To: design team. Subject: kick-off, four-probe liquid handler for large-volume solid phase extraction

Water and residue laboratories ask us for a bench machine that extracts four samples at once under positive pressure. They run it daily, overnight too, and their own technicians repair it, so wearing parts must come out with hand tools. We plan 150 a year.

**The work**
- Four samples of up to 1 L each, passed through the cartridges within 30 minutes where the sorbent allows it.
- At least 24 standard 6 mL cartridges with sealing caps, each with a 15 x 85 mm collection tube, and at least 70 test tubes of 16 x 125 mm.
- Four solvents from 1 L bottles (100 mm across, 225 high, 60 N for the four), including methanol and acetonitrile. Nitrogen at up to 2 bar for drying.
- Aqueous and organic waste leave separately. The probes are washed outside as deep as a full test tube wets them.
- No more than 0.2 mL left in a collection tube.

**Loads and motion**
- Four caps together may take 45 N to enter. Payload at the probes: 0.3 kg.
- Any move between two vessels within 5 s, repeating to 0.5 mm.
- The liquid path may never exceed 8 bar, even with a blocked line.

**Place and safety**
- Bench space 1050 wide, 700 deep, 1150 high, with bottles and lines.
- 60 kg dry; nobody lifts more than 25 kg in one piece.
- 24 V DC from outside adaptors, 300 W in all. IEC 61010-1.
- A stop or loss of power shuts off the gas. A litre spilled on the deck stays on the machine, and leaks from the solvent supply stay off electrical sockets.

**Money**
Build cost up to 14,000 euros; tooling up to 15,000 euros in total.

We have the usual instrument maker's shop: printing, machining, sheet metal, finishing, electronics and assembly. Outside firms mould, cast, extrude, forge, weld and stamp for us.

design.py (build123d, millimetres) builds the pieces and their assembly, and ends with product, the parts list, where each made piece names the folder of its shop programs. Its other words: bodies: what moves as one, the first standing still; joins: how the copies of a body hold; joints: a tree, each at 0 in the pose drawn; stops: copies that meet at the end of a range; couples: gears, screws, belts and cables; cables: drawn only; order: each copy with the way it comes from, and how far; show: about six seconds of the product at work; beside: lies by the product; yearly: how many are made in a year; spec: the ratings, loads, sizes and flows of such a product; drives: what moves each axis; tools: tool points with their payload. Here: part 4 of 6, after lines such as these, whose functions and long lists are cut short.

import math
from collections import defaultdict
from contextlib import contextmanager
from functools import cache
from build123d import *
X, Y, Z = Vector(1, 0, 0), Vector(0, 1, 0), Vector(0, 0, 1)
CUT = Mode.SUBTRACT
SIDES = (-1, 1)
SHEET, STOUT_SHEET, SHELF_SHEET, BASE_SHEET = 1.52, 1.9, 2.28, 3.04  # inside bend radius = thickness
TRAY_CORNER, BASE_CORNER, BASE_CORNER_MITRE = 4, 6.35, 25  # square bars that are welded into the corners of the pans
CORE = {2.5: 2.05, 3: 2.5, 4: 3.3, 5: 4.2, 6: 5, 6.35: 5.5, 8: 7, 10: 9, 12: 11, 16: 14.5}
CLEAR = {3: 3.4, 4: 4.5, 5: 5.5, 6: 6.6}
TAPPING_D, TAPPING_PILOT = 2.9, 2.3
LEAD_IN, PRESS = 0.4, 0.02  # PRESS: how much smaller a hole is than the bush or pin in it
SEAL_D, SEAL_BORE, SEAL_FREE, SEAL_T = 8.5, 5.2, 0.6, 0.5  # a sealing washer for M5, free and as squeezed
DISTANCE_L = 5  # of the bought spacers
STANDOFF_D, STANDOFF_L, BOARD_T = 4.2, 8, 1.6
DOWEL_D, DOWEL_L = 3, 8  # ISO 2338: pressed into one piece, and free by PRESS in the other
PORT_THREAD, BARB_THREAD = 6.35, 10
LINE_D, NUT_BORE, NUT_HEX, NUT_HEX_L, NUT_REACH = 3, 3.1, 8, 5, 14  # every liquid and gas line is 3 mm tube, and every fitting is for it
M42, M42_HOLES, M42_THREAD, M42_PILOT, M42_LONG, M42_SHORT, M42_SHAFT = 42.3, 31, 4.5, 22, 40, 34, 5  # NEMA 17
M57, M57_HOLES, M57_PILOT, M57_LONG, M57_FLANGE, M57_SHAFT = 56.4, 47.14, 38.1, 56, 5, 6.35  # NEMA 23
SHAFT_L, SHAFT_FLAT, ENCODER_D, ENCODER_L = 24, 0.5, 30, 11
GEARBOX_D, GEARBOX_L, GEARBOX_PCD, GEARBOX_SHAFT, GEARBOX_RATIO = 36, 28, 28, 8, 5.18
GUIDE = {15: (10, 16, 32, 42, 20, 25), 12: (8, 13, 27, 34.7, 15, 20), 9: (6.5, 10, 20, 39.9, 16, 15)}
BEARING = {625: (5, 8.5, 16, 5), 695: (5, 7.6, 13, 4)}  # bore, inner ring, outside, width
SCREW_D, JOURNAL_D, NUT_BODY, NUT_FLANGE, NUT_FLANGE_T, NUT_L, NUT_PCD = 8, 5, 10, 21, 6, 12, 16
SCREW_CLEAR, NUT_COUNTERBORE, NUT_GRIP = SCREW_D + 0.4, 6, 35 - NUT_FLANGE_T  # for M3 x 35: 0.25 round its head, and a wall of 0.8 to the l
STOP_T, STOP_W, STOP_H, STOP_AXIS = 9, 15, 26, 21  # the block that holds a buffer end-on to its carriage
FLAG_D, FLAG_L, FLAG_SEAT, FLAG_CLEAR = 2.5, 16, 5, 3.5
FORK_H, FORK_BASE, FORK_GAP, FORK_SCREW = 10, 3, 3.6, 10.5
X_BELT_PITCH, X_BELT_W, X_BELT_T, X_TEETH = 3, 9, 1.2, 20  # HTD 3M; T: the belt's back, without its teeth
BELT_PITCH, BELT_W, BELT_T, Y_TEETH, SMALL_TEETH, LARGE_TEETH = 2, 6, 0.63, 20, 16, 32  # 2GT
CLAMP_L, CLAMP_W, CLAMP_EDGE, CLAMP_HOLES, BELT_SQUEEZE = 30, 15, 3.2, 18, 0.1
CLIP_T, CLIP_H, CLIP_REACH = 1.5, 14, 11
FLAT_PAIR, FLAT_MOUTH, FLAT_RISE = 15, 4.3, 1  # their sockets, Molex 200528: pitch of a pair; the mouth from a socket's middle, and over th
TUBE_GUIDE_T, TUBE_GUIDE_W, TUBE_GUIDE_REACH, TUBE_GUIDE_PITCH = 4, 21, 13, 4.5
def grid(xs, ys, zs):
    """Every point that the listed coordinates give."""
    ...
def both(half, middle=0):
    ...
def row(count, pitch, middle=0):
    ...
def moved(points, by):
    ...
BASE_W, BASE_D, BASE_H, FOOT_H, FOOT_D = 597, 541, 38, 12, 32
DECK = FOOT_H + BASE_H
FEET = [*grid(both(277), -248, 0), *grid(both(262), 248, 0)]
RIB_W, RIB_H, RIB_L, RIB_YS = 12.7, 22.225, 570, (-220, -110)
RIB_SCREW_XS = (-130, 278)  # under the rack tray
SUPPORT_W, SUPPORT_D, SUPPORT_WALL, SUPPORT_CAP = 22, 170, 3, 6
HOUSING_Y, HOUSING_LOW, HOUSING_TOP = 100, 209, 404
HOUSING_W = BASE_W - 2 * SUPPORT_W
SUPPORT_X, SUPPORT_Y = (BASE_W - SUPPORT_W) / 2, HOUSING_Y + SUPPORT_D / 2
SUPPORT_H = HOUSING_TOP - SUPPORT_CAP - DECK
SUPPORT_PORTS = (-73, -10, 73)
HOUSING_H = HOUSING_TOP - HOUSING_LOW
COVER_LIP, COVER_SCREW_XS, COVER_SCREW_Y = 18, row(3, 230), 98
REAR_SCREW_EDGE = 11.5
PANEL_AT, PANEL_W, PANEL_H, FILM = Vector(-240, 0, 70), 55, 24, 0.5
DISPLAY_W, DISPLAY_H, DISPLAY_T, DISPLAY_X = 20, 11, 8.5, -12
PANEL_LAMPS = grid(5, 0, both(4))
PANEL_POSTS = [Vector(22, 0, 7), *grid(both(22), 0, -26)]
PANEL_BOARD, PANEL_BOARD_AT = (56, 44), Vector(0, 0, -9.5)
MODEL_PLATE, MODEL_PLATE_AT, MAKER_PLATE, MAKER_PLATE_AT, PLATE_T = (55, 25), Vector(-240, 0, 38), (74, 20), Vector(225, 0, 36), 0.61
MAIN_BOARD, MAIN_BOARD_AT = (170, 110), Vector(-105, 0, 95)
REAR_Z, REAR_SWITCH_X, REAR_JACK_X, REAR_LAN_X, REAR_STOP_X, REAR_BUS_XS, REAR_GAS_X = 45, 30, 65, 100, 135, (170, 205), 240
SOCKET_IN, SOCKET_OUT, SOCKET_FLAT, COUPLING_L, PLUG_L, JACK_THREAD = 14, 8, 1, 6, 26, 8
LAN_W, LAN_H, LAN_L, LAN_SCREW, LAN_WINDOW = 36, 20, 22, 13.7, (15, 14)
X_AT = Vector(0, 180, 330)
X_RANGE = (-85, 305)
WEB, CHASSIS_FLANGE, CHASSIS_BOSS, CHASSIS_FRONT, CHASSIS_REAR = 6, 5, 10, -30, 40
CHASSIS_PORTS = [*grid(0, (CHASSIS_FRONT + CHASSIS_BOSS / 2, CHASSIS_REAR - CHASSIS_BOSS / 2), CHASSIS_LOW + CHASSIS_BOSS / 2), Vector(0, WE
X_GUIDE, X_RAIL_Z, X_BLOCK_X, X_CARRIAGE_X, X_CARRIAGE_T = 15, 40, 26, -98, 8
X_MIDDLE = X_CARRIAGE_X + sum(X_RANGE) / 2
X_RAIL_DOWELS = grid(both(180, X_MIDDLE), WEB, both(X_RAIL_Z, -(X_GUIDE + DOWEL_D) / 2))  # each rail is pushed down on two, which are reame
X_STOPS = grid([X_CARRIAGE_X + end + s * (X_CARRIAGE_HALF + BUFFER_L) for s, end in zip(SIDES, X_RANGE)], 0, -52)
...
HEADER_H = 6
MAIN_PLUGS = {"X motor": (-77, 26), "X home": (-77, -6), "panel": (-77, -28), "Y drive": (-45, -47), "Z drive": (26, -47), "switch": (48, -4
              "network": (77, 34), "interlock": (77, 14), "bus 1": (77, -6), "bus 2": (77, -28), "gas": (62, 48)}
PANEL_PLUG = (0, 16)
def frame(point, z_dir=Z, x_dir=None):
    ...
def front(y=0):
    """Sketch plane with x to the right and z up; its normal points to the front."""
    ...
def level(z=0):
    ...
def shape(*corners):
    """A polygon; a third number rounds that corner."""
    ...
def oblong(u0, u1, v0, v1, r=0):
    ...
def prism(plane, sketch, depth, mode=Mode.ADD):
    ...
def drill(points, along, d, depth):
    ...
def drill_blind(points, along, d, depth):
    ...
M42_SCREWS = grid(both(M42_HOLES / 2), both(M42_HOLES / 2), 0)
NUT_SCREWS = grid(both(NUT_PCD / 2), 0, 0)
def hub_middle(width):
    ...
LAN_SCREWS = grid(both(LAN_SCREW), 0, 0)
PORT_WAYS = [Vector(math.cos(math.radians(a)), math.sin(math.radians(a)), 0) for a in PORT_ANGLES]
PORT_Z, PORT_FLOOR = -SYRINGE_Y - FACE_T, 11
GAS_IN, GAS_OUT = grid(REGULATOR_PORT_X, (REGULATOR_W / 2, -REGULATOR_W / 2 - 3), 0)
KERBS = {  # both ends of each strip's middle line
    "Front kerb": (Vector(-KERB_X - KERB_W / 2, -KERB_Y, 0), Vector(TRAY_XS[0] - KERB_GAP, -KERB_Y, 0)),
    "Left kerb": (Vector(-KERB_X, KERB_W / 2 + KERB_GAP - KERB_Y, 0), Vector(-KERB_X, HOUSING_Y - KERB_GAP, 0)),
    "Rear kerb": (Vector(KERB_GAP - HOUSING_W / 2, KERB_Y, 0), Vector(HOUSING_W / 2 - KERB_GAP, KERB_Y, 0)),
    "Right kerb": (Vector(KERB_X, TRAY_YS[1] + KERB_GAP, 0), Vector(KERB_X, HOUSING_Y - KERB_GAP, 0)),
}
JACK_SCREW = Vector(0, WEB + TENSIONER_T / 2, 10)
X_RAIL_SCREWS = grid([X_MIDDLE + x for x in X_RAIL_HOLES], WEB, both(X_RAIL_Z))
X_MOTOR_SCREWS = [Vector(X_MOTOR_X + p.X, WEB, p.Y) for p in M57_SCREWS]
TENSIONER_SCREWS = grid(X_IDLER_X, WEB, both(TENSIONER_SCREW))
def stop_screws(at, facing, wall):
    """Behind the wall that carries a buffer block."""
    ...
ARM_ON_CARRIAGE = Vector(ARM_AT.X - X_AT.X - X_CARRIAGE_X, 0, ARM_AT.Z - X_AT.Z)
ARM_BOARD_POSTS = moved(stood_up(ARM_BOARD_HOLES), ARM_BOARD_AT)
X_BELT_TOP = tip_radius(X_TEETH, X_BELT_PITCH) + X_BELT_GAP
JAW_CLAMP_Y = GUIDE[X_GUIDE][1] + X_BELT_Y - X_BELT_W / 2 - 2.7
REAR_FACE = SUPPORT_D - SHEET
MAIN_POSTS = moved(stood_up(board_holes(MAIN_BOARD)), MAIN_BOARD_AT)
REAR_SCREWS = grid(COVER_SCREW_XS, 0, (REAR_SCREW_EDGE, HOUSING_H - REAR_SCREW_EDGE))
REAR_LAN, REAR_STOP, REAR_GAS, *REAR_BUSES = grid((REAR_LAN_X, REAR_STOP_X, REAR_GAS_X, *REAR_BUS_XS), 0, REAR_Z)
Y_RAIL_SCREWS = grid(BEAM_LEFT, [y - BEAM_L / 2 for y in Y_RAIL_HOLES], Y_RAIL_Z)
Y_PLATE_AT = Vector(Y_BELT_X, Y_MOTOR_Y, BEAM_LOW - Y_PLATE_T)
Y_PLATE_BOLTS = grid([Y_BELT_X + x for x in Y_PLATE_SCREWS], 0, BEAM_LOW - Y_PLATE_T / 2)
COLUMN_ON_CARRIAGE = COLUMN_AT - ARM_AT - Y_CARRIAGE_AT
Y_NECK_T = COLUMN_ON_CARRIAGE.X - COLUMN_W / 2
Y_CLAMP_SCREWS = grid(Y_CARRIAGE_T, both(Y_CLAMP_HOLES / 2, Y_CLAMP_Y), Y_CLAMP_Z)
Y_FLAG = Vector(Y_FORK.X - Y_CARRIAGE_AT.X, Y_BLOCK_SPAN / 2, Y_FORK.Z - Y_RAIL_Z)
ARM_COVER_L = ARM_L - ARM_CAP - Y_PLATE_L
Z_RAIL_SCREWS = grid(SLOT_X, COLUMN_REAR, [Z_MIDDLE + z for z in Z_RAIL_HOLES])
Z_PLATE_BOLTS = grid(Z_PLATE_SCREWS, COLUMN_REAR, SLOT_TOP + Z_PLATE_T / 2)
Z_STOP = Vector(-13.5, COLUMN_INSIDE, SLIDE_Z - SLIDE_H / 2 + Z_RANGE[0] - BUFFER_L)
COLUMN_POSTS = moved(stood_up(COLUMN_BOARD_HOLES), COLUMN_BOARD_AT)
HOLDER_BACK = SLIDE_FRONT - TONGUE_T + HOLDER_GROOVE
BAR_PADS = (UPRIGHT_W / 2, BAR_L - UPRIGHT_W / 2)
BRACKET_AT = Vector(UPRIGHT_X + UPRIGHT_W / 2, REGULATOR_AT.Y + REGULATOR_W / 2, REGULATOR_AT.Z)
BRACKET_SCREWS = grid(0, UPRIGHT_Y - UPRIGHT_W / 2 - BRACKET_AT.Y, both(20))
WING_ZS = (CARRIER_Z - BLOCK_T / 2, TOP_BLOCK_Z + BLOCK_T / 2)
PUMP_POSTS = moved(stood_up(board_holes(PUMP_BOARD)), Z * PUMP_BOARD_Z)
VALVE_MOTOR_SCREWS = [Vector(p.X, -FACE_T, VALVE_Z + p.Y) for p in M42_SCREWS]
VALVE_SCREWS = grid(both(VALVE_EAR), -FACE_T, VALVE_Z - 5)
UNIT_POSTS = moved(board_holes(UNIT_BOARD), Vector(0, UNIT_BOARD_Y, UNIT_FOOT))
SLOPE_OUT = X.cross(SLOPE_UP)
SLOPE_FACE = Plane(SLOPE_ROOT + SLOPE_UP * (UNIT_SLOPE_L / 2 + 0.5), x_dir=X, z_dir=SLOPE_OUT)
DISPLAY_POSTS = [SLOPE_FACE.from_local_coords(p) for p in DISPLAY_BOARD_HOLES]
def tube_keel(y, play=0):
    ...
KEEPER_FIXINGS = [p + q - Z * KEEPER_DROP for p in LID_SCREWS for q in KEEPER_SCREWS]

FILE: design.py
def make_tube_block():
    """Origin under the carriage's middle."""
    with BuildPart() as holder:
        prism(level(), oblong(*both(TUBE_BLOCK_W / 2), *TUBE_BLOCK_YS, 2), TUBE_BLOCK_H)
        prism(level(), tube_keel(0), -TUBE_KEEL_H)
        drill(moved(CARTRIDGES, Z * TUBE_BLOCK_H), -Z, TUBE_D + 0.5, TUBE_SEAT)
        drill_blind(moved(GRIP_SCREWS, Y * TUBE_BLOCK_YS[1]), -Y, TAPPING_PILOT, 9.5)
    return holder.part


def make_block_handle():
    """Stands behind the tubes, under the carriage's keel."""
    with BuildPart() as handle:
        prism(front(), oblong(*both(GRIP_W / 2), *GRIP_ZS, 6), -SHEET)
        prism(front(), oblong(*both(GRIP_WINDOW[0] / 2), *GRIP_WINDOW[1:], 8), -SHEET, CUT)
        drill(GRIP_SCREWS, Y, CLEAR[3], SHEET)
    return handle.part


RINSE_DRAIN = Vector(-RINSE_W / 2, sum(RINSE_GUTTER_YS) / 2, RINSE_H - RINSE_GUTTER_DEPTH + 5)


def make_rinse_station():
    """Each probe fills a blind well of its own from the bottom, higher than any vial wets it. The wells spill apart from each other into the gutter, which alone is drained.
    With the vial rack out, it lifts off its two posts to be poured out and washed."""
    with BuildPart() as station:
        wells, half, r = row(4, PROBE_PITCH), SPILL_W / 2, 3.4
        near, far = RINSE_GUTTER_YS[0] - SPILL_LEDGE, RINSE_GUTTER_YS[1] + SPILL_LEDGE
        teeth = [corner for x in wells for corner in ((x - half, near), (x - half, -half, r), (x + half, -half, r), (x + half, near))]
        prism(front(RINSE_YS[1]), oblong(*both(RINSE_W / 2), 0, RINSE_H, 2), RINSE_YS[1] - RINSE_YS[0])
        prism(level(RINSE_H), shape(*teeth[1:-1], (wells[-1] + half, far, r), (wells[0] - half, far, r)), -SPILL_DEPTH, CUT)
        prism(level(RINSE_H), oblong(*RINSE_GUTTER_XS, *RINSE_GUTTER_YS, r), -RINSE_GUTTER_DEPTH, CUT)
        drill_blind(grid(wells, 0, RINSE_H - SPILL_DEPTH), -Z, WELL_D, WELL_DEPTH)
        drill([RINSE_DRAIN], X, CORE[BARB_THREAD], 16)
        drill([RINSE_DRAIN], X, BARB_THREAD, 8.5)
        drill_blind(RINSE_POSTS, Z, RINSE_POST_D + 0.5, RINSE_POST_H + 2)
    return station.part


# ================================================================ putting it together
copies, bodies, joins, order = defaultdict(list), defaultdict(list, frame=[]), [], []
joints, couples, stops, drives, cables, named = [], [], [], [], [], defaultdict(list)
bench = {"origin": Vector(), "body": "frame", "steps": order}
ORIGIN = [Vector()]
SCREW_KINDS = {"Cap": "ISO4762", "Button": "ISO7380", "Sunk": "ISO10642", "Set": "ISO4026"}


@contextmanager
def working(at=(0, 0, 0), body=None):
    """Places count from at, and copies go on that body."""
    before = dict(bench)
    bench.update(origin=bench["origin"] + at, body=body or bench["body"])
    yield
    bench.update(before)


def place(piece, points=ORIGIN, z_dir=Z, x_dir=None, body=None):
    names = []
    for p in points:
        copies[piece].append(frame(bench["origin"] + p, z_dir, x_dir).location)
        names.append(f"{piece}-{len(copies[piece])}")
    bodies[body or bench["body"]] += names
    return names


def put(names, way=None, travel=40, **how):
    """One step of the order; way is where the copies come from."""
    bench["steps"].append({"put": names, **({"from": way, "travel": travel} if way else {}), **how})
    return names


@contextmanager
def group(name, way=None, travel=60, at=(0, 0, 0), body=None, **how):
    """What is built aside, then put in as one."""
    steps = []
    with working(at, body):
        bench["steps"] = steps
        yield
    bench["steps"].append({"group": name, "steps": steps})
    put(["@" + name], way, travel, **how)


def join(names, others, kind):
    # Studs, standoffs and clinch nuts stand in the order where they are needed; the shop presses them in before a sheet is powder-coated, but after one is anodised
    joins.extend([a, b, kind] for a, b in zip(names, others * len(names) if len(others) == 1 else others))
    return names


def screws(kind, m, length, points, along, body=None):
    """Set screws, and the screws of the drives and moving links, go in with medium threadlocker."""
    return put(place(f"{kind} screw M{m}x{length}", points, -along, body=body), -along, length + 2)


def tapping_screws(length, points, along):
    return put(place(f"Tapping screw 2.9x{length}", points, -along), -along, length + 2)


def joint(name, kind, on, moves, at, axis, **more):
    joints.append({"name": name, "type": kind, "on": on, "moves": moves, "at": bench["origin"] + at, "axis": axis, **more})


def stop(name, span, low, high):
    stops.extend({"joint": name, "at": at, "between": pair} for at, pair in zip(span, (low, high)))


def lock_pulley(at, hub_way, width, bore, body):
    """Its set screw bears on the shaft's flat."""
    screws("Set", 3, 4, [Vector(at) + hub_way * hub_middle(width) + X * (bore / 2 - SHAFT_FLAT + 4)], -X, body)


def pulley_on(piece, at, hub_way, width, bore, come_from, body):
    pulley = put(place(piece, [at], hub_way, body=body), come_from, SHAFT_L + 12)
    lock_pulley(at, hub_way, width, bore, body)
    return pulley


def home_sensor(at, up, tab):
    put(place("Home sensor", [at], up, tab), up, 15)
    screws("Cap", 3, 8, [at + up * FORK_BASE + tab * FORK_SCREW], -up)


def flat_sensor(at, up, tab):
    put(place("Flat home sensor", [at], up, tab), up, 15)
    screws("Button", 3, 8, [at + up * FORK_BASE + tab * FORK_SCREW], -up)


def weld_corners(piece, size, xs, ys, z, sheet):
    """TIG, tight all round, from outside; the seams are dressed flush before the pan is coated."""
    (left, right), (near, far) = [(low + size / 2, high - size / 2) for low, high in (xs, ys)]
    for x, y, out in ((right, far, X), (left, far, Y), (left, near, -X), (right, near, -Y)):
        put(join(place(piece, [(x, y, z)], Z, out), sheet, "weld"), out, 10)


def dowels(points, along, piece):
    put(join(place("Dowel", points, along), piece, "press"), along, DOWEL_L + 2)


def buffer_on_block(name, at, facing, way, travel):
    """End-on to the carriage that it stops."""
    with group(name, way, travel):
        put(place("Buffer block", [at], -Y, facing))
        return put(place("Buffer", [at - Y * STOP_AXIS], facing), facing)


def bearing_in(number, at, up, housing, turning):
    outer, inner = place(f"Bearing {number} outer", [at], up), place(f"Bearing {number} inner", [at], up, body=turning)
    return join(outer, housing, "press") + inner


def panel_sockets(points, piece="Panel socket", nut="Socket nut", wall=SHEET):
    """In a wall whose outer face looks to the rear."""
    put(place(piece, points, Y), Y, 20)
    put(place(nut, moved(points, -Y * wall), -Y), -Y, 16)


def board_on_standoffs(piece, at, up, posts, sheet):
    put(join(place("Standoff", posts, up), sheet, "press"), -up, 12)
    board = put(place(piece, [at + up * STANDOFF_L], up), up, 20)
    screws("Button", 3, 6, moved(posts, up * (STANDOFF_L + BOARD_T)), -up)
    return board


def build_base():
    with working(Z * DECK):
        base = put(place("Base"))
        weld_corners("Base corner", BASE_CORNER, both(BASE_W / 2), both(BASE_D / 2), -BASE_H, base)
        put(join(place("Foot stud", FEET, -Z), base, "press"), Z, 20)
        put(join(place("Clinch nut M5", moved(RINSE_HOLES, -Z * BASE_SHEET), -Z), base, "press"), -Z, 10)
        for s in SIDES:
            put(join(place("Clinch nut M6", grid(s * (BASE_W / 2 - BASE_SHEET), TIE_YS, PAD_H + BAR_H / 2 - DECK), X * -s), base, "press"), X * -s, 10)
        put(place("Base rib", grid(0, RIB_YS, -BASE_SHEET)), -Z)
        screws("Sunk", 3, 12, grid(RIB_SCREW_XS, RIB_YS, 0), -Z)
        with group("rack tray", Z):
            named["tray"] = put(place("Rack tray"))
            weld_corners("Tray corner", TRAY_CORNER, TRAY_XS, TRAY_YS, 0, named["tray"])
        put(place("Sealing washer", moved(RACK_PINS + RINSE_HOLES, Z * SHEET)), Z, 10)
        put(place("Rack pin", moved(RACK_PINS, Z * (SHEET + SEAL_T))), Z, RACK_PIN_STUD + 2)
        put(place("Rinse post", moved(RINSE_HOLES, Z * (SHEET + SEAL_T))), Z, RINSE_POST_STUD + 2)
        put(place("Foot post", moved(FEET, -Z * BASE_SHEET), -Z), -Z, 20)
        put(place("Base foot", moved(FEET, -Z * BASE_H)), -Z, 12)
        for s, name in zip(SIDES, ("Left support", "Right support")):
            put(place(name, [(s * SUPPORT_X, SUPPORT_Y, 0)]), Z)
        screws("Cap", 5, 20, grid(both(SUPPORT_X), [SUPPORT_Y + y for y in SUPPORT_PORTS], -BASE_SHEET), Z)
        # Solvent-proof sealant holds the kerb, and shuts the supports' feet, the foot studs and the tray's left and rear edges
        for name, (start, end) in KERBS.items():
            put(join(place(name, [start], Z, (end - start).normalized()), base, "glue"), Z)
        put(place("Support cap", grid(both(SUPPORT_X), SUPPORT_Y, SUPPORT_H)), Z)
        screws("Sunk", 5, 16, grid(both(SUPPORT_X), [SUPPORT_Y + y for y in SUPPORT_PORTS[::2]], SUPPORT_H + SUPPORT_CAP), -Z)


def build_x_drive():
    with group("X unit", Z, 220, at=X_AT):
        dowels(X_RAIL_DOWELS, -Y, put(place("X chassis")))
        put(place("Chassis grommet", CHASSIS_CABLE_HOLES, Y), -Y, 10)
        blocks = place("X rail block", grid(both(X_BLOCK_X, X_CARRIAGE_X), 0, both(X_RAIL_Z)), -Y, body="arm")
        put(place("X rail", grid(X_MIDDLE, 0, both(X_RAIL_Z)), -Y) + blocks, -Y)
        screws("Cap", 5, 12, X_RAIL_SCREWS, -Y)
        put(place("Cable clip", [X_CLIP], -Y, -X), -Y)
        screws("Button", 3, 6, [X_CLIP - Y * CLIP_T], Y)
        buffers = []
        for s, at in zip(SIDES, X_STOPS):
            buffers += buffer_on_block(f"X stop {s + 2}", at, X * -s, -Y, 40)
            screws("Cap", 3, 14, stop_screws(at, X * -s, WEB), -Y)
        home_sensor(X_FORK, -Y, -Z)
        motor = put(place("X motor", [(X_MOTOR_X, WEB, 0)], -Y) + place("X rotor", [(X_MOTOR_X, WEB, 0)], -Y, body="X rotor"), Y)
        screws("Cap", 4, 10, moved(X_MOTOR_SCREWS, Y * M57_FLANGE), -Y)
        put(place("Tensioner", [(X_IDLER_X, WEB, 0)]), Y)
        screws("Cap", 4, 16, moved(TENSIONER_SCREWS, Y * TENSIONER_T), -Y)
        belt_at, idler_at = grid((X_MOTOR_X, X_IDLER_X), X_BELT_Y, 0)
        carriage_at = Vector(X_CARRIAGE_X, -GUIDE[X_GUIDE][1], 0)
        with group("X belt loop", -Y):  # its ends are clamped on the bench; it goes on with its wheels while the tensioner is slack
            pulley = put(place("X pulley", [belt_at], -Y, body="X rotor"))
            idler = put(place("X idler", [idler_at], -Y, body="X idler") + place("X idler hub", [idler_at], -Y), -Y)
            belt = put(place("X belt", [belt_at], -Y), in_place="threaded")
            with working(carriage_at + X * JAW_X, "arm"):
                jaw = put(place("X belt jaw"), -Y)
                put(place("Belt clamp", [(0, JAW_CLAMP_Y, X_BELT_TOP)]), Z)
                screws("Cap", 3, 8, grid(both(CLAMP_HOLES / 2), JAW_CLAMP_Y, X_BELT_TOP + SHEET), -Z)
        lock_pulley(belt_at, -Y, X_BELT_W, M57_SHAFT, "X rotor")
        screws("Button", 4, 25, [idler_at - Y * (X_BELT_W / 2 + 2)], Y)
        with group("X carriage", -Y, at=carriage_at, body="arm"):
            carriage = put(place("X carriage"))
            dowels(moved(ROOT_DOWELS, ARM_ON_CARRIAGE + Y * (DOWEL_L / 2 - X_CARRIAGE_T)), -Y, carriage)
            put(join(place("Home flag", [X_FLAG - Y * 4], Y), carriage, "press"), Y)
            put(place("Cable clip", [Z * X_FLAG.Z], Y), Y)
            screws("Button", 3, 6, [(0, CLIP_T, X_FLAG.Z)], -Y)
        screws("Cap", 3, 8, moved(X_BLOCK_SCREWS, carriage_at + Y * (3.5 - X_CARRIAGE_T)), Y, "arm")
        screws("Cap", 3, 10, moved(JAW_SCREWS, carriage_at + Vector(JAW_X, 3.5 - X_CARRIAGE_T, 0)), Y, "arm")
        with working(carriage_at, "arm"):
            put(place("Board spacer", ARM_BOARD_POSTS, Y), -Y, 10)
            put(place("Arm board", [ARM_BOARD_AT], -Y), -Y, 20)
            screws("Button", 3, 14, moved(ARM_BOARD_POSTS, -Y * BOARD_T), Y)
        joint("X", "slide", "frame", "arm", carriage_at, X, range=X_RANGE)
        joint("X motor", "hinge", "frame", "X rotor", belt_at, Y)
        joint("X idler", "hinge", "frame", "X idler", idler_at, Y)
    with working(X_AT):
        for s in SIDES:
            screws("Cap", 5, 16, moved(CHASSIS_PORTS, X * s * (HOUSING_W / 2 + SUPPORT_WALL)), X * -s)
        screws("Cap", 4, 25, [JACK_SCREW + X * (HOUSING_W / 2 + SUPPORT_WALL)], -X)
    stop("X", X_RANGE, carriage + buffers[:1], carriage + buffers[1:])
    couples.append({"follows": "X motor", "drive": "X", "ratio": 360 / (X_TEETH * X_BELT_PITCH), "between": pulley + jaw, "belt": belt[0]})
    couples.append({"follows": "X idler", "drive": "X motor", "between": idler[:1] + pulley, "belt": belt[0]})
    drives.append({"joint": "X", "by": motor, "rated": 60, "peak": 100, "speed": 350, "brake": False})  # 0.6 N m at speed and 1 N m at rest, at a radius of 9.55


def build_y_arm():
    with group("Y arm", -Y, 120, at=ARM_AT, body="arm"):
        put(place("Y root"))
        rear_buffer = put(place("Buffer", [Y_BUFFER], -Y), -Y)
        flat_sensor(Y_FORK, -Y, X)
        belt_at = Vector(Y_BELT_X, Y_MOTOR_Y, Y_BELT_Z)
        with group("Y motor", -Y):
            motor = put(place("Stepper", [Y_PLATE_AT], Z, Y) + place("Stepper rotor", [Y_PLATE_AT], body="Y rotor"))
            pulley = pulley_on("Y pulley", belt_at, -Z, BELT_W, M42_SHAFT, Z, "Y rotor")
            put(place("Y motor plate", [Y_PLATE_AT]), Z)
            screws("Cap", 3, 10, moved(M42_SCREWS, Y_PLATE_AT + Z * (Y_PLATE_T - 4.5)), -Z)
        screws("Sunk", 4, 16, moved(Y_PLATE_BOLTS, Y * ROOT_T), -Y)
        with group("Y beam", -Y):
            beam = put(place("Y beam"))
            put(join(place("Edge clip", [BEAM_CLIP]), beam, "glue"), X)
            blocks = place("Y rail block", grid(BEAM_FACE, [Y_CARRIAGE_AT.Y + y for y in Y_BLOCKS], Y_RAIL_Z), X, body="column")
            put(place("Y rail", [(BEAM_FACE, -BEAM_L / 2, Y_RAIL_Z)], X) + blocks, X)
            screws("Cap", 4, 10, moved(Y_RAIL_SCREWS, X * (BEAM_FACE - BEAM_LEFT - BEAM_WALL - 1)), X)
        screws("Sunk", 5, 25, moved(BEAM_PORTS, Y * ROOT_T), -Y)
        idler_at = Vector(Y_BELT_X, Y_IDLER_Y, Y_BELT_Z)
        with group("Y tip", -Y):
            put(place("Y tip", [-Y * BEAM_L]))
            idler = put(place("Y idler", [idler_at], body="Y idler") + place("Y idler hub", [idler_at]), Z)
            put(place("Square nut", [Vector(Y_BELT_X, Y_IDLER_Y, BEAM_LOW + 0.1)]), -Z)
            screws("Button", 3, 14, [idler_at + Z * (BELT_W / 2 + 2)], -Z)
            front_buffer = put(place("Buffer", [Y_BUFFER - Y * BEAM_L], Y), Y)
        screws("Cap", 5, 16, moved(BEAM_PORTS, Y * (6 - BEAM_L - TIP_T)), Y)
        with working(Y_CARRIAGE_AT, "column"):
            with group("Y carriage", X):
                carriage = put(place("Y carriage"))
                put(join(place("Home flag", [Y_FLAG - Y * FLAG_SEAT], Y), carriage, "press"), Y)
                dowels(moved(COLUMN_DOWELS, Vector(Y_NECK_T + COLUMN_DOWEL_OUT - DOWEL_L, COLUMN_ON_CARRIAGE.Y, 0)), X, carriage)
                put(join(place("Edge clip", [CARRIAGE_CLIP]), carriage, "glue"), Z)
            screws("Button", 3, 6, moved(Y_BLOCK_SCREWS, X * Y_BLOCK_GRIP), -X)
        belt = put(place("Y belt", [belt_at], Z, -Y), in_place="threaded")
        with working(Y_CARRIAGE_AT, "column"):
            put(place("Y belt clamp", [(Y_CARRIAGE_T, Y_CLAMP_Y, Y_CLAMP_Z)], X, -Y), X)
            screws("Button", 3, 6, moved(Y_CLAMP_SCREWS, X * SHEET), -X)
        put(place("Y cover", [-Y * Y_PLATE_L]), -Y, ARM_COVER_L + 5)
        put(place("Y cap", [Y * (ARM_CAP - ARM_L)]), -Y)
        screws("Sunk", 3, 14, [ARM_CAP_SCREW - Y * ARM_L], Y)
        joint("Y", "slide", "arm", "column", Y_CARRIAGE_AT, Y, range=Y_RANGE)
        joint("Y motor", "hinge", "arm", "Y rotor", belt_at, Z)
        joint("Y idler", "hinge", "arm", "Y idler", idler_at, Z)
    screws("Cap", 4, 14, moved(ROOT_SCREWS, ARM_AT), Y, "arm")
    stop("Y", Y_RANGE, carriage + front_buffer, carriage + rear_buffer)
    couples.append({"follows": "Y motor", "drive": "Y", "ratio": 360 / (Y_TEETH * BELT_PITCH), "between": pulley + carriage, "belt": belt[0]})
    couples.append({"follows": "Y idler", "drive": "Y motor", "between": idler[:1] + pulley, "belt": belt[0]})
    drives.append({"joint": "Y", "by": motor, "rated": 45, "peak": 62, "speed": 350, "brake": False})  # 0.3 N m at speed and 0.4 N m at rest, at a radius of 6.37


def build_z_drive():
    with group("Z drive", X, 80, at=COLUMN_AT, body="column"):
        put(place("Z column"))
        low_buffer = buffer_on_block("Z stop", Z_STOP, Z, -Z, Z_STOP.Z + 20)
        screws("Button", 3, 14, stop_screws(Z_STOP, Z, COLUMN_BACK), -Y)
        motor_at, top = Z * (SLOT_TOP + Z_PLATE_T), SLIDE_Z + SLIDE_H / 2
        with group("Z core", Z, COLUMN_L + 20):
            put(place("Z motor plate", [Z * SLOT_TOP]))
            motor = place("Z motor", [motor_at], -Z, -X) + place("Z screw", [motor_at], -Z, body="Z screw")
            nut = place("Z nut", [Z * top], body="slide")
            put(motor + nut, Z, COLUMN_L)
            screws("Cap", 3, 8, moved(M42_SCREWS, Z * (SLOT_TOP + 4)), Z)
            top_buffer = put(place("Buffer", [Z_BUFFER + Z * SLOT_TOP], -Z), -Z, 20)
            flat_sensor(Z_FORK + Z * SLOT_TOP, -Z, Y)
            with group("Z slide", -Z, COLUMN_L, body="slide"):
                slide = put(place("Z slide", [Z * SLIDE_Z]))
                put(join(place("Home flag", [Z_FORK + Z * (top - FLAG_SEAT)]), slide, "press"), Z)
                runner = place("Z rail block", [(SLOT_X, COLUMN_INSIDE, SLIDE_Z)], -Y, Z)
                put(place("Z rail", [(SLOT_X, COLUMN_INSIDE, Z_MIDDLE)], -Y, Z, "column") + runner, Y)
                screws("Button", 3, 8, moved(Z_BLOCK_SCREWS, Vector(0, SLIDE_BACK - Z_BLOCK_GRIP, SLIDE_Z)), Y)
            screws("Cap", 3, 35, moved(NUT_SCREWS, Z * (top - NUT_GRIP)), Z, "slide")
        screws("Sunk", 3, 12, Z_PLATE_BOLTS, -Y)
        screws("Sunk", 4, 10, Z_RAIL_SCREWS, -Y)
        with group("Z foot", -Z):  # pressed on by the inner ring, through the plate's hole, against an anvil in the column's open top
            plate = put(place("Z foot plate"))
            rings = put(bearing_in(695, -Z * BEARING[695][3], Z, plate, "Z screw"), Z)
        join(rings[1:], motor[1:], "press")
        put(place("Guide foot", [-Z * FOOT_PLATE_T]), -Z)
        screws("Sunk", 4, 25, moved(COLUMN_PORTS, -Z * (FOOT_PLATE_T + GUIDE_FOOT_T)), Z)
        put(place("Z cap", [Z * COLUMN_L]), Z)
        screws("Button", 4, 12, moved(COLUMN_PORTS, Z * (COLUMN_L + COLUMN_CAP)), -Z)
        put(place("Tube guide", [CAP_GUIDE]), Z)
        screws("Button", 3, 8, [CAP_GUIDE + Z * TUBE_GUIDE_T], -Z)
        with working(body="slide"):
            put(place("Z tongue", [(SLOT_X, SLIDE_FRONT, SLIDE_Z)]), -Y)
            screws("Cap", 3, 16, grid(SLOT_X, SLIDE_FRONT - TONGUE_T, [SLIDE_Z + z for z in TONGUE_SCREWS]), Y)
            put(place("Probe holder", [Z * HOLDER_LOW]), -Y)
            screws("Cap", 3, 20, [(SLOT_X, HOLDER_BACK - HOLDER_T + 3.2, HOLDER_LOW + HOLDER_SCREW_Z)], Y)
            for k, x in enumerate(PROBE_XS, 1):
                with group(f"probe {k}", Z, PROBE_L + 20):
                    probe = put(place("Probe", [(x, PROBE_Y, PROBE_TIP)]))
                    # Sleeve and collar are silver-soldered at the ends alone, which leaves the free length hard
                    put(join(place("Probe sleeve", [(x, PROBE_Y, PROBE_TIP + PROBE_BARE)]), probe, "solder"), Z, PROBE_L)
                    put(join(place("Probe collar", [(x, PROBE_Y, PROBE_TIP + PROBE_L - COLLAR_L)]), probe, "solder"), Z)
            put(place("Tube nut", grid(PROBE_XS, PROBE_Y, PROBE_TIP + PROBE_L)), Z, 15)
        joint("Z", "slide", "column", "slide", Z * SLIDE_Z, Z, range=Z_RANGE)
        joint("Z screw", "hinge", "column", "Z screw", motor_at, Z)
    screws("Cap", 4, 14, moved(COLUMN_MOUNTS, COLUMN_AT + Vector(COLUMN_WALL - COLUMN_W / 2, 0, COLUMN_MOUNT_Z)), -X, "column")
    with group("column hatch", Y, 25, at=COLUMN_AT + HATCH_AT, body="column"):
        board_on_standoffs("Column board", COLUMN_BOARD_AT, -Y, COLUMN_POSTS, put(place("Hatch cover")))
    screws("Button", 3, 6, moved(HATCH_SCREWS, COLUMN_AT + HATCH_AT + Y * SHEET), -Y, "column")
    stop("Z", Z_RANGE, slide + low_buffer, slide + top_buffer)
    couples.append({"follows": "Z screw", "drive": "Z", "ratio": -360 / Z_LEAD, "between": motor[1:] + nut, "unit": True})
    drives.append({"joint": "Z", "by": motor, "rated": 70, "peak": 150, "speed": 125, "brake": False})  # 0.18 N m at speed and 0.4 N m at rest, lead 8, half of it lost


def close_housing():
    with working((0, HOUSING_Y, HOUSING_LOW)):
        def lip_nuts(cover, z):
            put(join(place("Clinch nut M3", grid(COVER_SCREW_XS, REAR_FACE - SHEET, z), -Y), cover, "press"), -Y, 10)
        with group("lower cover", path=[-Z * 95, Y * 200]):
            cover = put(place("Lower cover"))
            lip_nuts(cover, REAR_SCREW_EDGE)
            posts = moved(PANEL_POSTS, PANEL_AT)
            put(join(place("Standoff", posts, Y), cover, "press"), -Y, 12)
            with group("front panel", Y, 30, at=PANEL_AT + Y * STANDOFF_L):
                board = put(place("Panel board", [PANEL_BOARD_AT], Y))
                put(join(place("Display", [X * DISPLAY_X], -Y), board, "solder"), -Y)
                for lamp, at in zip(("Red lamp", "Green lamp"), PANEL_LAMPS):
                    put(join(place(lamp, [at - Y * 4], -Y), board, "solder"), -Y)
            screws("Button", 3, 6, moved(posts, Y * (STANDOFF_L + BOARD_T)), -Y)
            for piece, at in (("Panel film", PANEL_AT), ("Model plate", MODEL_PLATE_AT), ("Maker plate", MAKER_PLATE_AT)):
                put(join(place(piece, [at], -Y), cover, "glue"), -Y)
        screws("Button", 4, 6, grid(COVER_SCREW_XS, COVER_SCREW_Y, 0), Z)
        with group("upper cover", Z, 330):
            lip_nuts(put(place("Upper cover")), HOUSING_H - REAR_SCREW_EDGE)
        screws("Button", 4, 6, grid(COVER_SCREW_XS, COVER_SCREW_Y, HOUSING_H), -Z)
        with group("rear panel", Y, at=Y * SUPPORT_D):
            panel = put(place("Rear panel"))
            board_on_standoffs("Main board", MAIN_BOARD_AT, -Y, MAIN_POSTS, panel)
            put(place("Network socket", [REAR_LAN - Y * SHEET], Y), -Y, 30)
            screws("Button", 3, 6, moved(LAN_SCREWS, REAR_LAN), -Y)
            panel_sockets([REAR_STOP], "Interlock socket", "Interlock nut")
            panel_sockets([REAR_GAS], "Gas valve socket", "Interlock nut")
            panel_sockets(REAR_BUSES)
            panel_sockets([Vector(REAR_JACK_X, 0, REAR_Z)], "Power jack", "Jack nut")
            put(join(place("Power switch", [(REAR_SWITCH_X, 0, REAR_Z)], Y), panel, "snap"), Y)
        screws("Button", 3, 6, moved(REAR_SCREWS, Y * SUPPORT_D), -Y)
        put(place("Interlock plug", [REAR_STOP + Y * (SUPPORT_D + SOCKET_OUT)], Y), Y, 15)


def slot_nuts(points, out):
    """Under screws that enter an upright's face at points."""
    return place("Slot nut", moved(points, -out * T_LIP), out)

def build_riser():
    face = UPRIGHT_X - UPRIGHT_W / 2
    shelf_screws = {s: [p + Vector(s * face, SHELF_Y, z) for z in SHELF_ZS for p in SHELF_SCREWS] for s in SIDES}
    side_screws = {s: [p + Vector(s * (face + UPRIGHT_W), SIDE_SHELF_Y, z) for z in SIDE_SHELF_ZS for p in SIDE_SHELF_SCREWS] for s in SIDES}
    bracket_screws = moved(BRACKET_SCREWS, BRACKET_AT)
    for s in SIDES:
        x = s * UPRIGHT_X
        with group(f"upright {s + 2}", X * s):
            put(place("Foot bar", [(x, BAR_FRONT, PAD_H)]))
            put(place("Riser pad", grid(x, [BAR_FRONT + y for y in BAR_PADS], PAD_H)), -Z, 15)
            upright = put(place("Upright", [(x, UPRIGHT_Y, UPRIGHT_LOW)]), Z)
            screws("Cap", 6, 25, grid(x, [UPRIGHT_Y + y for y in UPRIGHT_CORES], PAD_H + 7), Z)
            put(slot_nuts(shelf_screws[s], X * -s) + slot_nuts(side_screws[s] + [*bracket_screws, MANIFOLD_AT, GAS_VALVE_AT] * (s > 0), X * s), Z, UPRIGHT_L)
            put(place("Slot cover", [(x, UPRIGHT_Y - UPRIGHT_D / 2, UPRIGHT_LOW)]), Z, UPRIGHT_L + 5)
            put(join(place("Upright cap", [(x, UPRIGHT_Y, UPRIGHT_LOW + UPRIGHT_L)]), upright, "press"), Z)
        ties = grid(s * BASE_W / 2, TIE_YS, PAD_H + BAR_H / 2)
        put(place("Tie spacer", ties, X * s), -Z, 15)
        screws("Button", 6, 50, moved(ties, X * s * (TIE_L + UPRIGHT_W)), X * -s)
    for k, z in enumerate(SHELF_ZS, 1):
        with group(f"shelf {k}", Y, SHELF_D + 10, at=(0, SHELF_Y, z)):
            named["shelves"] += put(place("Shelf"))
            put(place("Shelf stiffener", grid(0, STIFFENER_YS, -SHELF_SHEET - STIFFENER / 2)), -Z)
            screws("Button", 4, 12, grid(STIFFENER_XS, STIFFENER_YS, 0), -Z)
            if z == SHELF_ZS[1]:
                put(place("Tube guide", [SHELF_GUIDE], Y, -X), Y, 15)
                screws("Button", 3, 8, [SHELF_GUIDE + Y * TUBE_GUIDE_T], -Y)
                with group("drip tray", Y, at=DRIP_AT):
                    tray = put(place("Drip tray"))
                    weld_corners("Tray corner", TRAY_CORNER, both(DRIP_W / 2), (0, DRIP_D), 0, tray)
                    put(join(place("Clinch nut M4", moved(DRIP_SCREWS, Y * SHEET), Y), tray, "press"), Y, 10)
                screws("Button", 4, 8, moved(DRIP_SCREWS, DRIP_AT - Y * SHELF_SHEET), Y)
                put(place("Manifold spacer", WALL_HOLES, Y), Y, 10)  # so that drips fall clear of the wall
                put(place("Solvent manifold", moved(WALL_HOLES, Y * DISTANCE_L), Y, -X), Y)
                screws("Button", 4, 14, moved(WALL_HOLES, -Y * SHELF_SHEET), Y)
    for s, piece in zip(SIDES, ("Left side shelf", "Right side shelf")):
        screws("Button", 6, 10, moved(shelf_screws[s], X * -s * SHELF_SHEET), X * s)
        named["side shelves"] += put(place(piece, grid(s * (face + UPRIGHT_W), SIDE_SHELF_Y, SIDE_SHELF_ZS)), X * s)
        screws("Button", 6, 10, moved(side_screws[s], X * s * SHELF_SHEET), X * -s)
    put(place("Regulator bracket", [BRACKET_AT]), X)
    screws("Button", 6, 10, moved(bracket_screws, X * STOUT_SHEET), -X)
    with working(REGULATOR_AT):
        unit = put(place("Regulator") + place("Regulator knob", [X * REGULATOR_L / 2], X, body="regulator knob"), -Y)
        joint("gas pressure", "hinge", "frame", "regulator knob", Vector(), X, holds_by=unit)
        screws("Button", 4, 8, moved(REGULATOR_SCREWS, Y * (REGULATOR_W / 2 + STOUT_SHEET)), -Y)
        put(place("Gas elbow", [GAS_OUT], -Y), -Y)
        put(place("Gas elbow", [GAS_IN], Y, Z), Y)
    put(place("Gas manifold", [MANIFOLD_AT], X), X)
    put(place("Gas valve", [GAS_VALVE_AT], X), X)
    screws("Button", 6, 20, moved((MANIFOLD_AT, GAS_VALVE_AT), X * MANIFOLD_T), -X)


def build_channel(n):
    """One syringe with its piston drive and valve."""
    carrier_body, screw_body, motor_body_, valve_body = [f"{part} {n}" for part in ("piston", "piston screw", "piston rotor", "valve rotor")]
    lead_at, motor_at, valve_at = Vector(0, LEAD_Y, CARRIER_Z), Vector(0, PISTON_MOTOR_Y, TOP_BLOCK_Z), Vector(0, -FACE_T, VALVE_Z)
    put(place("Face plate"))
    with group(f"piston drive {n}", Y):
        with working(Z * CARRIER_Z, carrier_body):
            carrier = put(place("Carrier"))
            for end, inward in ((0, Z), (CARRIER_H, -Z)):
                put(join(place("Guide bush", [Vector(ROD_X, LEAD_Y, end) + inward * LEAD_IN], inward), carrier, "press"), -inward)
            put(join(place("Home flag", [PISTON_FORK + Z * (CARRIER_H + NUT_FLANGE_T - 5 - FLAG_L)]), carrier, "press"), Z)
            screw, nut = place("Piston screw", [Y * LEAD_Y], body=screw_body), place("Piston nut", [(0, LEAD_Y, CARRIER_H)])
            put(screw + nut, Z)
            screws("Cap", 3, 35, moved(NUT_SCREWS, Vector(0, LEAD_Y, CARRIER_H - NUT_GRIP)), Z)
        with group(f"lower block {n}", -Z):
            lower = put(place("Lower block", [Z * CARRIER_Z]))
            rings = put(bearing_in(625, lead_at - Z * BEARING[625][3], Z, lower, screw_body), Z)
        join(rings[1:], screw, "press")
        put(place("Guide rod", [(ROD_X, LEAD_Y, CARRIER_Z - ROD_SEAT)]), Z)
        with group(f"upper block {n}", Z):
            upper = put(place("Upper block", [Z * TOP_BLOCK_Z]))
            rings = put(bearing_in(625, Vector(0, LEAD_Y, TOP_BLOCK_Z), Z, upper, screw_body), -Z)
            home_sensor(PISTON_FORK + Z * TOP_BLOCK_Z, -Z, Y)
            with group(f"piston motor {n}", -Z):
                motor = put(place("Stepper", [motor_at]) + place("Stepper rotor", [motor_at], body=motor_body_))
                small = pulley_on("Small pulley", (0, PISTON_MOTOR_Y, PISTON_BELT_Z), -Z, BELT_W, M42_SHAFT, Z, motor_body_)
            screws("Cap", 3, 16, moved(M42_SCREWS, motor_at + Z * BLOCK_T), -Z)
        join(rings[1:], screw, "press")
        large = pulley_on("Large pulley", (0, LEAD_Y, PISTON_BELT_Z), Z, BELT_W, JOURNAL_D, Z, screw_body)
        belt = put(place("Piston belt", [(0, LEAD_Y, PISTON_BELT_Z)], Z, Y), in_place="wound")  # an endless belt, walked over the flange while the motor is slack
    screws("Cap", 3, 10, grid(both(WING_PLATE_X), WING_T, WING_ZS), -Y)
    turner = put(place("Valve motor", [Z * VALVE_Z], -Y, -X) + place("Valve motor rotor", [Z * VALVE_Z], -Y, body=valve_body), Y)
    screws("Sunk", 3, 12, VALVE_MOTOR_SCREWS, Y)
    with group(f"valve and syringe {n}", -Y):
        put(place("Pump valve", [valve_at], -Y) + place("Pump valve rotor", [valve_at], -Y, body=valve_body))
        for way in (Vector(w.X, 0, w.Y) for w in PORT_WAYS[1:]):
            put(place("Tube nut", [Vector(0, SYRINGE_Y, VALVE_Z) + way * PORT_FLOOR], way, Y), way, 15)
        head_at = Vector(0, SYRINGE_Y, VALVE_Z - VALVE_FLAT)
        put(place("Syringe head", [head_at]) + place("Syringe barrel", [head_at - Z * SYRINGE_CAP], -Z)
            + place("Piston", [(0, SYRINGE_Y, CARRIER_Z + NOSE_H)], body=carrier_body), -Z)
    screws("Cap", 3, 14, moved(VALVE_SCREWS, -Y * 8), Y)
    put(place("Thumb screw", [(0, SYRINGE_Y, CARRIER_Z)], -Z, body=carrier_body), -Z, 20)
    joint(f"syringe {n}", "slide", "frame", carrier_body, lead_at, Z, range=(0, STROKE))
    joint(screw_body, "hinge", "frame", screw_body, lead_at, Z)
    joint(f"piston motor {n}", "hinge", "frame", motor_body_, motor_at, Z)
    joint(f"pump valve {n}", "hinge", "frame", valve_body, valve_at, -Y, range=(0, 2 * VALVE_TURN))
    stop(f"syringe {n}", (0, STROKE), carrier + lower, nut + upper)
    couples.append({"follows": screw_body, "drive": f"syringe {n}", "ratio": -360 / LEAD, "between": screw + nut, "unit": True})
    couples.append({"follows": f"piston motor {n}", "drive": screw_body, "between": small + large, "belt": belt[0]})
    # At 0.51 A, the most that its driver gives, 0.17 N m at rest and 0.15 N m running; 2 to 1, lead 8, half of it lost: 134 N, or 8 bar on the piston, as the valve is rated.
    # A better screw gives more, so each channel's trimmer is turned down, against a plugged probe line, until the motor stalls with 7.8 bar on the pressure sensor.
    # That limit holds at every port, the shut one too, and the encoder reports the stall.
    # Top speed, 600 rpm, is for strokes with air. Liquid moves at up to 12 mm/s, 2 mL/s, and loses 1.6 bar in coil, lines and probe.
    drives.append({"joint": f"syringe {n}", "by": motor, "rated": 120, "peak": 134, "speed": 40, "brake": False})
    drives.append({"joint": f"pump valve {n}", "by": turner, "rated": 0.25, "peak": 0.3, "speed": 240, "brake": False})


def build_pump(k, x):
    with group(f"pump {k + 1}", path=[Z * 2, -Y * (PUMP_D + 30)], at=(x, PUMP_Y, SHELF_ZS[0])):
        bezel = put(place("Pump front"))
        for lamp, at in zip(("Green lamp", "Red lamp"), PUMP_LAMPS):
            put(join(place(lamp, [at + Y * 3.5], -Y), bezel, "press"), Y, 20)  # glue doesn't hold on polypropylene
        for n, channel_x in enumerate(CHANNEL_XS, 2 * k + 1):
            with working((channel_x, BEZEL_T, 0)):
                put(place("Pressure sensor", [SENSOR_AT], -Y), -Y)
                screws("Cap", 3, 14, grid(SENSOR_AT.X, 0, both(SENSOR_SCREW, SENSOR_AT.Z)), -Y)
                for s in SIDES:
                    put(place("Tube nut", [SENSOR_AT + Vector(0, -SENSOR_AXIS, s * SENSOR_FLOOR)], Z * s), Z * s, 15)
                with group(f"channel {n}", Y, 80):
                    build_channel(n)
                tapping_screws(13, grid(both(WING_BEZEL_X), WING_T, WING_ZS), -Y)
        with group(f"pump base {k + 1}", -Z, 100):
            base = put(place("Pump base"))
            put(place("Pump foot", PUMP_FEET), -Z)
            screws("Button", 4, 10, moved(PUMP_FEET, Z * SHEET), -Z)
            put(join(place("Clinch nut M4", [(0, COIL_Y, PUMP_FOOT + SHEET)]), base, "press"), Z)
            for layer in range(2):
                for piece in ("Coil hub", "Transfer coil"):
                    put(place(piece, [(0, COIL_Y, PUMP_FOOT - layer * COIL_H)], -Z), -Z)
            put(place("Coil disc", [(0, COIL_Y, PUMP_FOOT - 2 * COIL_H)], -Z), -Z)
            screws("Button", 4, 25, [(0, COIL_Y, PUMP_FOOT - 2 * COIL_H - COIL_DISC_T)], Z)
        with group(f"pump back {k + 1}", Y, at=Y * PUMP_D):
            put(place("Pump back"))
            put(place("Pump board", [(0, -BACK_T - PUMP_BOSS, PUMP_BOARD_Z)], -Y), -Y)
            tapping_screws(9.5, moved(PUMP_POSTS, -Y * (BACK_T + PUMP_BOSS + BOARD_T)), Y)
            panel_sockets(grid(PUMP_BUS_XS, 0, PUMP_SOCKET_Z), wall=BACK_T)
            panel_sockets([Vector(PUMP_JACK_X, 0, PUMP_SOCKET_Z)], "Power jack", "Jack nut", BACK_T)
        put(place("Pump hood"), Z, PUMP_H)
        for s in SIDES:
            tapping_screws(9.5, grid(s * PUMP_W / 2, CASE_SCREW_YS, (BASE_SCREW_Z, *HOOD_SCREW_ZS)), X * -s)
    screws("Button", 4, 12, moved(PUMP_TIES, Vector(x, SHELF_Y + SHELF_D, SHELF_ZS[0])), -Y)


def build_selector(n, at, shelf):
    rotor_body, face = f"selector rotor {n}", Z * HEAD_Z
    with group(f"selector {n}", path=[Z * 3, -Y * (UNIT_D + 20)], at=at):
        chassis = put(place("Selector chassis"))
        for s in SIDES:
            put(join(place("Clinch nut M3", moved(UNIT_SCREWS, X * s * (UNIT_INSIDE / 2 - SHEET)), X * -s), chassis, "press"), X * -s, 10)
        put(join(place("Standoff", DISPLAY_POSTS, -SLOPE_OUT), chassis, "press"), SLOPE_OUT, 12)
        with group(f"selector display {n}", -SLOPE_OUT, 20, at=SLOPE_FACE.origin - SLOPE_OUT * STANDOFF_L):
            board = put(place("Display board", z_dir=-SLOPE_OUT))
            put(join(place("Display", z_dir=SLOPE_OUT), board, "solder"), SLOPE_OUT)
        put(place("Button screw M3x6", moved(DISPLAY_POSTS, -SLOPE_OUT * (STANDOFF_L + BOARD_T)), -SLOPE_OUT), path=[-SLOPE_OUT * 30, Z * UNIT_H])
        with group(f"selector motor {n}", path=[Y * 28, Z * UNIT_H], at=face + Y * SHEET):
            motor = put(place("Gearmotor", [Y * MOUNT_T], -Y) + place("Gearmotor output", [Y * MOUNT_T], -Y, body=rotor_body))
            with working(Y * INDEX_Y, rotor_body):
                collar = put(place("Index collar", z_dir=-Y), -Y)
                screws("Set", 3, 4, [X * (GEARBOX_SHAFT / 2 - SHAFT_FLAT + 4)], -X)
                put(join(place("Magnet", [Z * MAGNET_SEAT]), collar, "glue"), Z, 10)
            put(place("Valve mount"), -Y)
            screws("Cap", 3, 12, moved(GEARBOX_SCREWS, Y * 4.5), Y)
            put(place("Index sensor", [(0, INDEX_Y, MOUNT_H / 2)]), Z, 15)
        put(place("Selector body", [face], -Y) + place("Selector head", [face - Y * COLLAR_RING_L], -Y) + place("Selector rotor", [face], -Y, body=rotor_body), -Y)
        screws("Cap", 3, 16, grid(both(HEAD_SCREW), 4 - COLLAR_RING_L, HEAD_Z), Y)
        board_on_standoffs("Selector board", Vector(0, UNIT_BOARD_Y, UNIT_FOOT), Z, UNIT_POSTS, chassis)
        feet = put(join(place("Stick foot", grid(both(20), (15, UNIT_D - 20), UNIT_FOOT)), chassis, "glue"), -Z)
        panel_sockets(grid(both(UNIT_SOCKET_X), UNIT_D, UNIT_SOCKET_Z))
        put(join(place("Keypad", [SLOPE_FACE.origin], SLOPE_OUT), chassis, "glue"), SLOPE_OUT)
        put(place("Selector hood"), Z, UNIT_H)
        for s in SIDES:
            screws("Button", 3, 6, moved(UNIT_SCREWS, X * s * (UNIT_INSIDE / 2 + SHEET)), X * -s)
        joint(f"selector {n}", "hinge", "frame", rotor_body, face, -Y, range=(0, 360 - 360 / HEAD_PORTS))
    join(feet, [shelf], "rests")
    drives.append({"joint": f"selector {n}", "by": motor, "rated": 1.2, "peak": 1.4, "speed": 90, "brake": False})  # 0.3 N m through the gearbox, a tenth of it lost


def rivets(width, length, zs):
    for s in SIDES:
        put(place("Rivet", grid(s * width / 2, (RIVET_Y, length - RIVET_Y), zs), X * s), X * s, 10)


def rack_frame(end, floor, width, length):
    floor = put(place(floor))
    put(place(end), -Y)
    put(place(end, [Y * length], Z, -X), Y)
    rivets(width, length, RIVET_LOW)
    return join(floor, named["tray"], "rests")


def build_extraction_rack(n, x):
    body = f"carriage {n}"
    with group(f"rack {n}", path=[Z * 18, -Y * (RACK_L + 30)], at=(x, RACK_Y, RACK_Z)):
        floor = rack_frame("Rack end", "Rack floor", RACK_W, RACK_L)
        put(place("Drain trough", [(0, SHEET, RACK_SIDE)]), Z, RACK_H)
        put(place("Drain barb", BARBS, -Y), -Y, 15)
        carriage_at = Vector(0, CARRIAGE_Y, RACK_H)
        with group(f"track {n}", Z):
            with working(carriage_at, body):
                carriage = put(place("Cartridge carriage"))
                for k, at in enumerate(LID_SCREWS, 2 * n - 1):
                    with group(f"keeper {k}", -Z, 10, at=at - Z * KEEPER_DROP):
                        keeper = put(place("Keeper"))
                        put(join(place("Clinch nut M4", [-Z * SHEET], -Z), keeper, "press"), -Z, 10)
                tapping_screws(9.5, moved(KEEPER_FIXINGS, -Z * SHEET), Z)
            for s in SIDES:
                put(place("Rack rail", [(s * (RACK_W / 2 - SHEET), RACK_L / 2, RACK_H)], Z, X * s), X * s, 10)
        rivets(RACK_W, RACK_L, RIVET_HIGH)
        with group(f"tube block {n}", Z, RACK_H, at=(0, CARRIAGE_Y, SHEET), aside=dict.fromkeys(bodies[body], Y * CARRIAGE_RANGE[0])):
            holder = put(join(place("Tube block"), floor, "rests"))
            put(place("Block handle", [Y * TUBE_BLOCK_YS[1]]), Y)
            tapping_screws(9.5, moved(GRIP_SCREWS, Y * (TUBE_BLOCK_YS[1] + SHEET)), -Y)
            put(join(place("Collection tube", moved(CARTRIDGES, Z * (TUBE_BLOCK_H - TUBE_SEAT))), holder, "rests"), Z, TUBE_L)
        with working(carriage_at, body):
            cartridges = put(join(place("Cartridge", moved(CARTRIDGES, Z * CARTRIDGE_Z)), carriage, "rests"), Z, CARTRIDGE_L + 5)
            put(join(place("Sealing cap", moved(CARTRIDGES, Z * (CARTRIDGE_Z + CARTRIDGE_RIM))), cartridges, "press"), Z, 15)
            put(place("Cartridge lid", [Z * CARRIAGE_TOP]), Z)
            put(place("Lid screw", moved(LID_SCREWS, Z * CARRIAGE_H)), Z, LID_SCREW_L + 2)
            joint(body, "slide", "frame", body, Vector(), Y, range=CARRIAGE_RANGE)
    stop(body, CARRIAGE_RANGE, carriage + [f"Rack end-{2 * n - 1}"], carriage + [f"Rack end-{2 * n}"])


def build_vial_rack():
    with group("vial rack", path=[Z * 18, -Y * (WIDE_L + 30)], at=(WIDE_X, RACK_Y, RACK_Z)):
        floor = rack_frame("Wide rack end", "Wide rack floor", WIDE_W, WIDE_L)
        shelf = put(join(place("Vial shelf"), floor, "rests"), Z, RACK_H)
        with group("vial deck", Z):
            deck = put(place("Vial deck"))
            put(join(place("Clinch nut M4", moved(LID_POSTS, Z * (RACK_H - SHEET)), -Z), deck, "press"), -Z, 10)
        rivets(WIDE_W, WIDE_L, RIVET_HIGH)
        posts = put(place("Spacer tube", moved(LID_POSTS, Z * RACK_H)), Z)
        screws("Cap", 4, 20, moved(LID_POSTS, Z * (RACK_H + LID_GAP)), -Z)
        put(join(place("Vial", [p + Z * VIAL_LOW for p in VIALS if p.Y < 3 * ROW_PITCH]), shelf, "rests"), Z, VIAL_L + 5)
        join(put(place("Vial lid", [Z * (RACK_H + LID_GAP)]), Z) * len(posts), posts, "rests")


def stand_bottles():
    shelved = grid(BOTTLE_XS, BOTTLE_Y, BOTTLE_Z)
    with group("bottle tray", Z, at=Z * SHELF_ZS[1]):
        tray = put(join(place("Bottle tray"), named["shelves"][1:], "rests"))
        weld_corners("Deep tray corner", TRAY_CORNER, both(BOTTLE_TRAY_W / 2), BOTTLE_TRAY_YS, 0, tray)
    put(join(place("Solvent bottle", shelved), tray, "rests"), Z)
    named["samples"] += put(place("Sample bottle", SAMPLE_BOTTLES), Z)
    put(place("Bottle cap", moved(shelved, Z * BOTTLE_H)), Z)
    named["samples"] += put(place("Bottle cap", moved(SAMPLE_BOTTLES, Z * SAMPLE_H)), Z)


def build():
    build_base()
    build_x_drive()
    build_y_arm()
    close_housing()
    build_z_drive()
    with group("rinse station", Z, at=RINSE_AT):
        put(join(place("Rinse station"), named["tray"], "rests"))
        put(place("Drain barb", [RINSE_DRAIN], -X), -X, 15)
    build_riser()
    for k, x in enumerate(both(PUMP_X)):
        build_pump(k, x)
    for n, (at, shelf) in enumerate(zip(grid(both(UNIT_X), UNIT_Y, SIDE_SHELF_ZS), named["side shelves"]), 1):
        build_selector(n, at, shelf)
    for n, x in enumerate(RACK_XS, 1):
        build_extraction_rack(n, x)
    build_vial_rack()
    stand_bottles()
    lay_cables()


def placed(piece, part):
    return [at * part for at in copies[piece]]


# ================================================================ cables and liquid lines
LEAD_FINISH, FLAT_FINISH, TUBE_FINISH = "black rubber", "#8b8b8e plastic", "clear"
POWER_LEAD, MOTOR_LEAD, SIGNAL_LEAD, BUS_LEAD = 3.5, 3, 2, 4.5
LANE = LINE_D + 0.2  # between lines that run side by side; those that the syringes draw through have bore 2, the others 1.5


def way(d, *corners, body="frame"):
    """Points and directions along straight runs, with bends of four diameters between them."""
    corners = [bench["origin"] + c for c in corners]
    runs = [b - a for a, b in zip(corners, corners[1:])]
    points = [(corners[0], runs[0])]
    for corner, before, after in zip(corners[1:], runs, runs[1:]):
        rooms = [0.9 * run.length if run is runs[0] or run is runs[-1] else 0.48 * run.length for run in (before, after)]
        back = min(max(4 * d * math.tan(math.radians(before.get_angle(after) / 2)), 2 * d), *rooms)
        points += [(corner - before.normalized() * back, before), (corner + after.normalized() * back, after)]
    return [[body, p, run.normalized()] for p, run in [*points, (corners[-1], runs[-1])]]


def lead(d, *corners, finish=LEAD_FINISH, body="frame"):
    cables.append({"d": d, "finish": finish, "through": way(d, *corners, body=body)})


def line(*corners):
    lead(LINE_D, *corners, finish=TUBE_FINISH)


def into(plug, y):
    """The last corner of a lead, and the plug that it enters along y."""
    return (plug.X, y, plug.Z), plug


def wire_handler():
    rear, panel_z, web = HOUSING_Y + SUPPORT_D, HOUSING_LOW + REAR_Z, X_AT.Y
    plugs = {name: MAIN_BOARD_AT + Vector(u, rear - STANDOFF_L - BOARD_T - HEADER_H, HOUSING_LOW + v) for name, (u, v) in MAIN_PLUGS.items()}
    inlets = [("switch", REAR_SWITCH_X, 17.1), ("supply", REAR_JACK_X, 13), ("network", REAR_LAN_X, SHEET + LAN_L), ("interlock", REAR_STOP_X, SOCKET_IN),
              ("bus 1", REAR_BUS_XS[0], SOCKET_IN), ("bus 2", REAR_BUS_XS[1], SOCKET_IN), ("gas", REAR_GAS_X, SOCKET_IN)]
    for k, (name, x, depth) in enumerate(inlets):
        plug, y = plugs[name], 236 - 5 * k
        rise = [(x, y, plug.Z)] if plug.Z > panel_z + 25 else []
        lead(POWER_LEAD, (x, rear - depth, panel_z), (x, y, panel_z), *rise, *into(plug, y))
    lead(POWER_LEAD, (X_MOTOR_X + M57 / 2, 232, X_AT.Z), *into(plugs["X motor"], 232))
    left = CHASSIS_CABLE_HOLES[0] + X_AT
    fork, board = X_AT + X_FORK, PANEL_AT + PANEL_BOARD_AT + Vector(PANEL_PLUG[0], HOUSING_Y + STANDOFF_L + BOARD_T + HEADER_H, HOUSING_LOW - PANEL_PLUG[1])
    lead(SIGNAL_LEAD, fork + Vector(-3, -1.5, -8), (left.X + 3, web - 1.5, fork.Z - 8), (left.X + 3, web - 14, left.Z + 15), (left.X + 3, web - 14, left.Z + 2), (left.X + 3, 222, left.Z + 2), *into(plugs["X home"], 222))
    lead(MOTOR_LEAD, board, board + Y * 16, (left.X - 2, board.Y + 18, left.Z - 8), (left.X - 2, 232, left.Z - 8), *into(plugs["panel"], 232))


def header(board, plug):
    """Where a lead enters its plug, on a board whose parts face the front; board: the middle of its underside."""
    return board + Vector(plug[0], -BOARD_T - HEADER_H, plug[1])


def flat_mouths(board, plug, up):
    """Likewise for a pair of flat cables, whose sockets open upward or downward."""
    return moved(grid(both(FLAT_PAIR / 2, plug[0]), -BOARD_T - FLAT_RISE, plug[1] + up * FLAT_MOUTH), board)
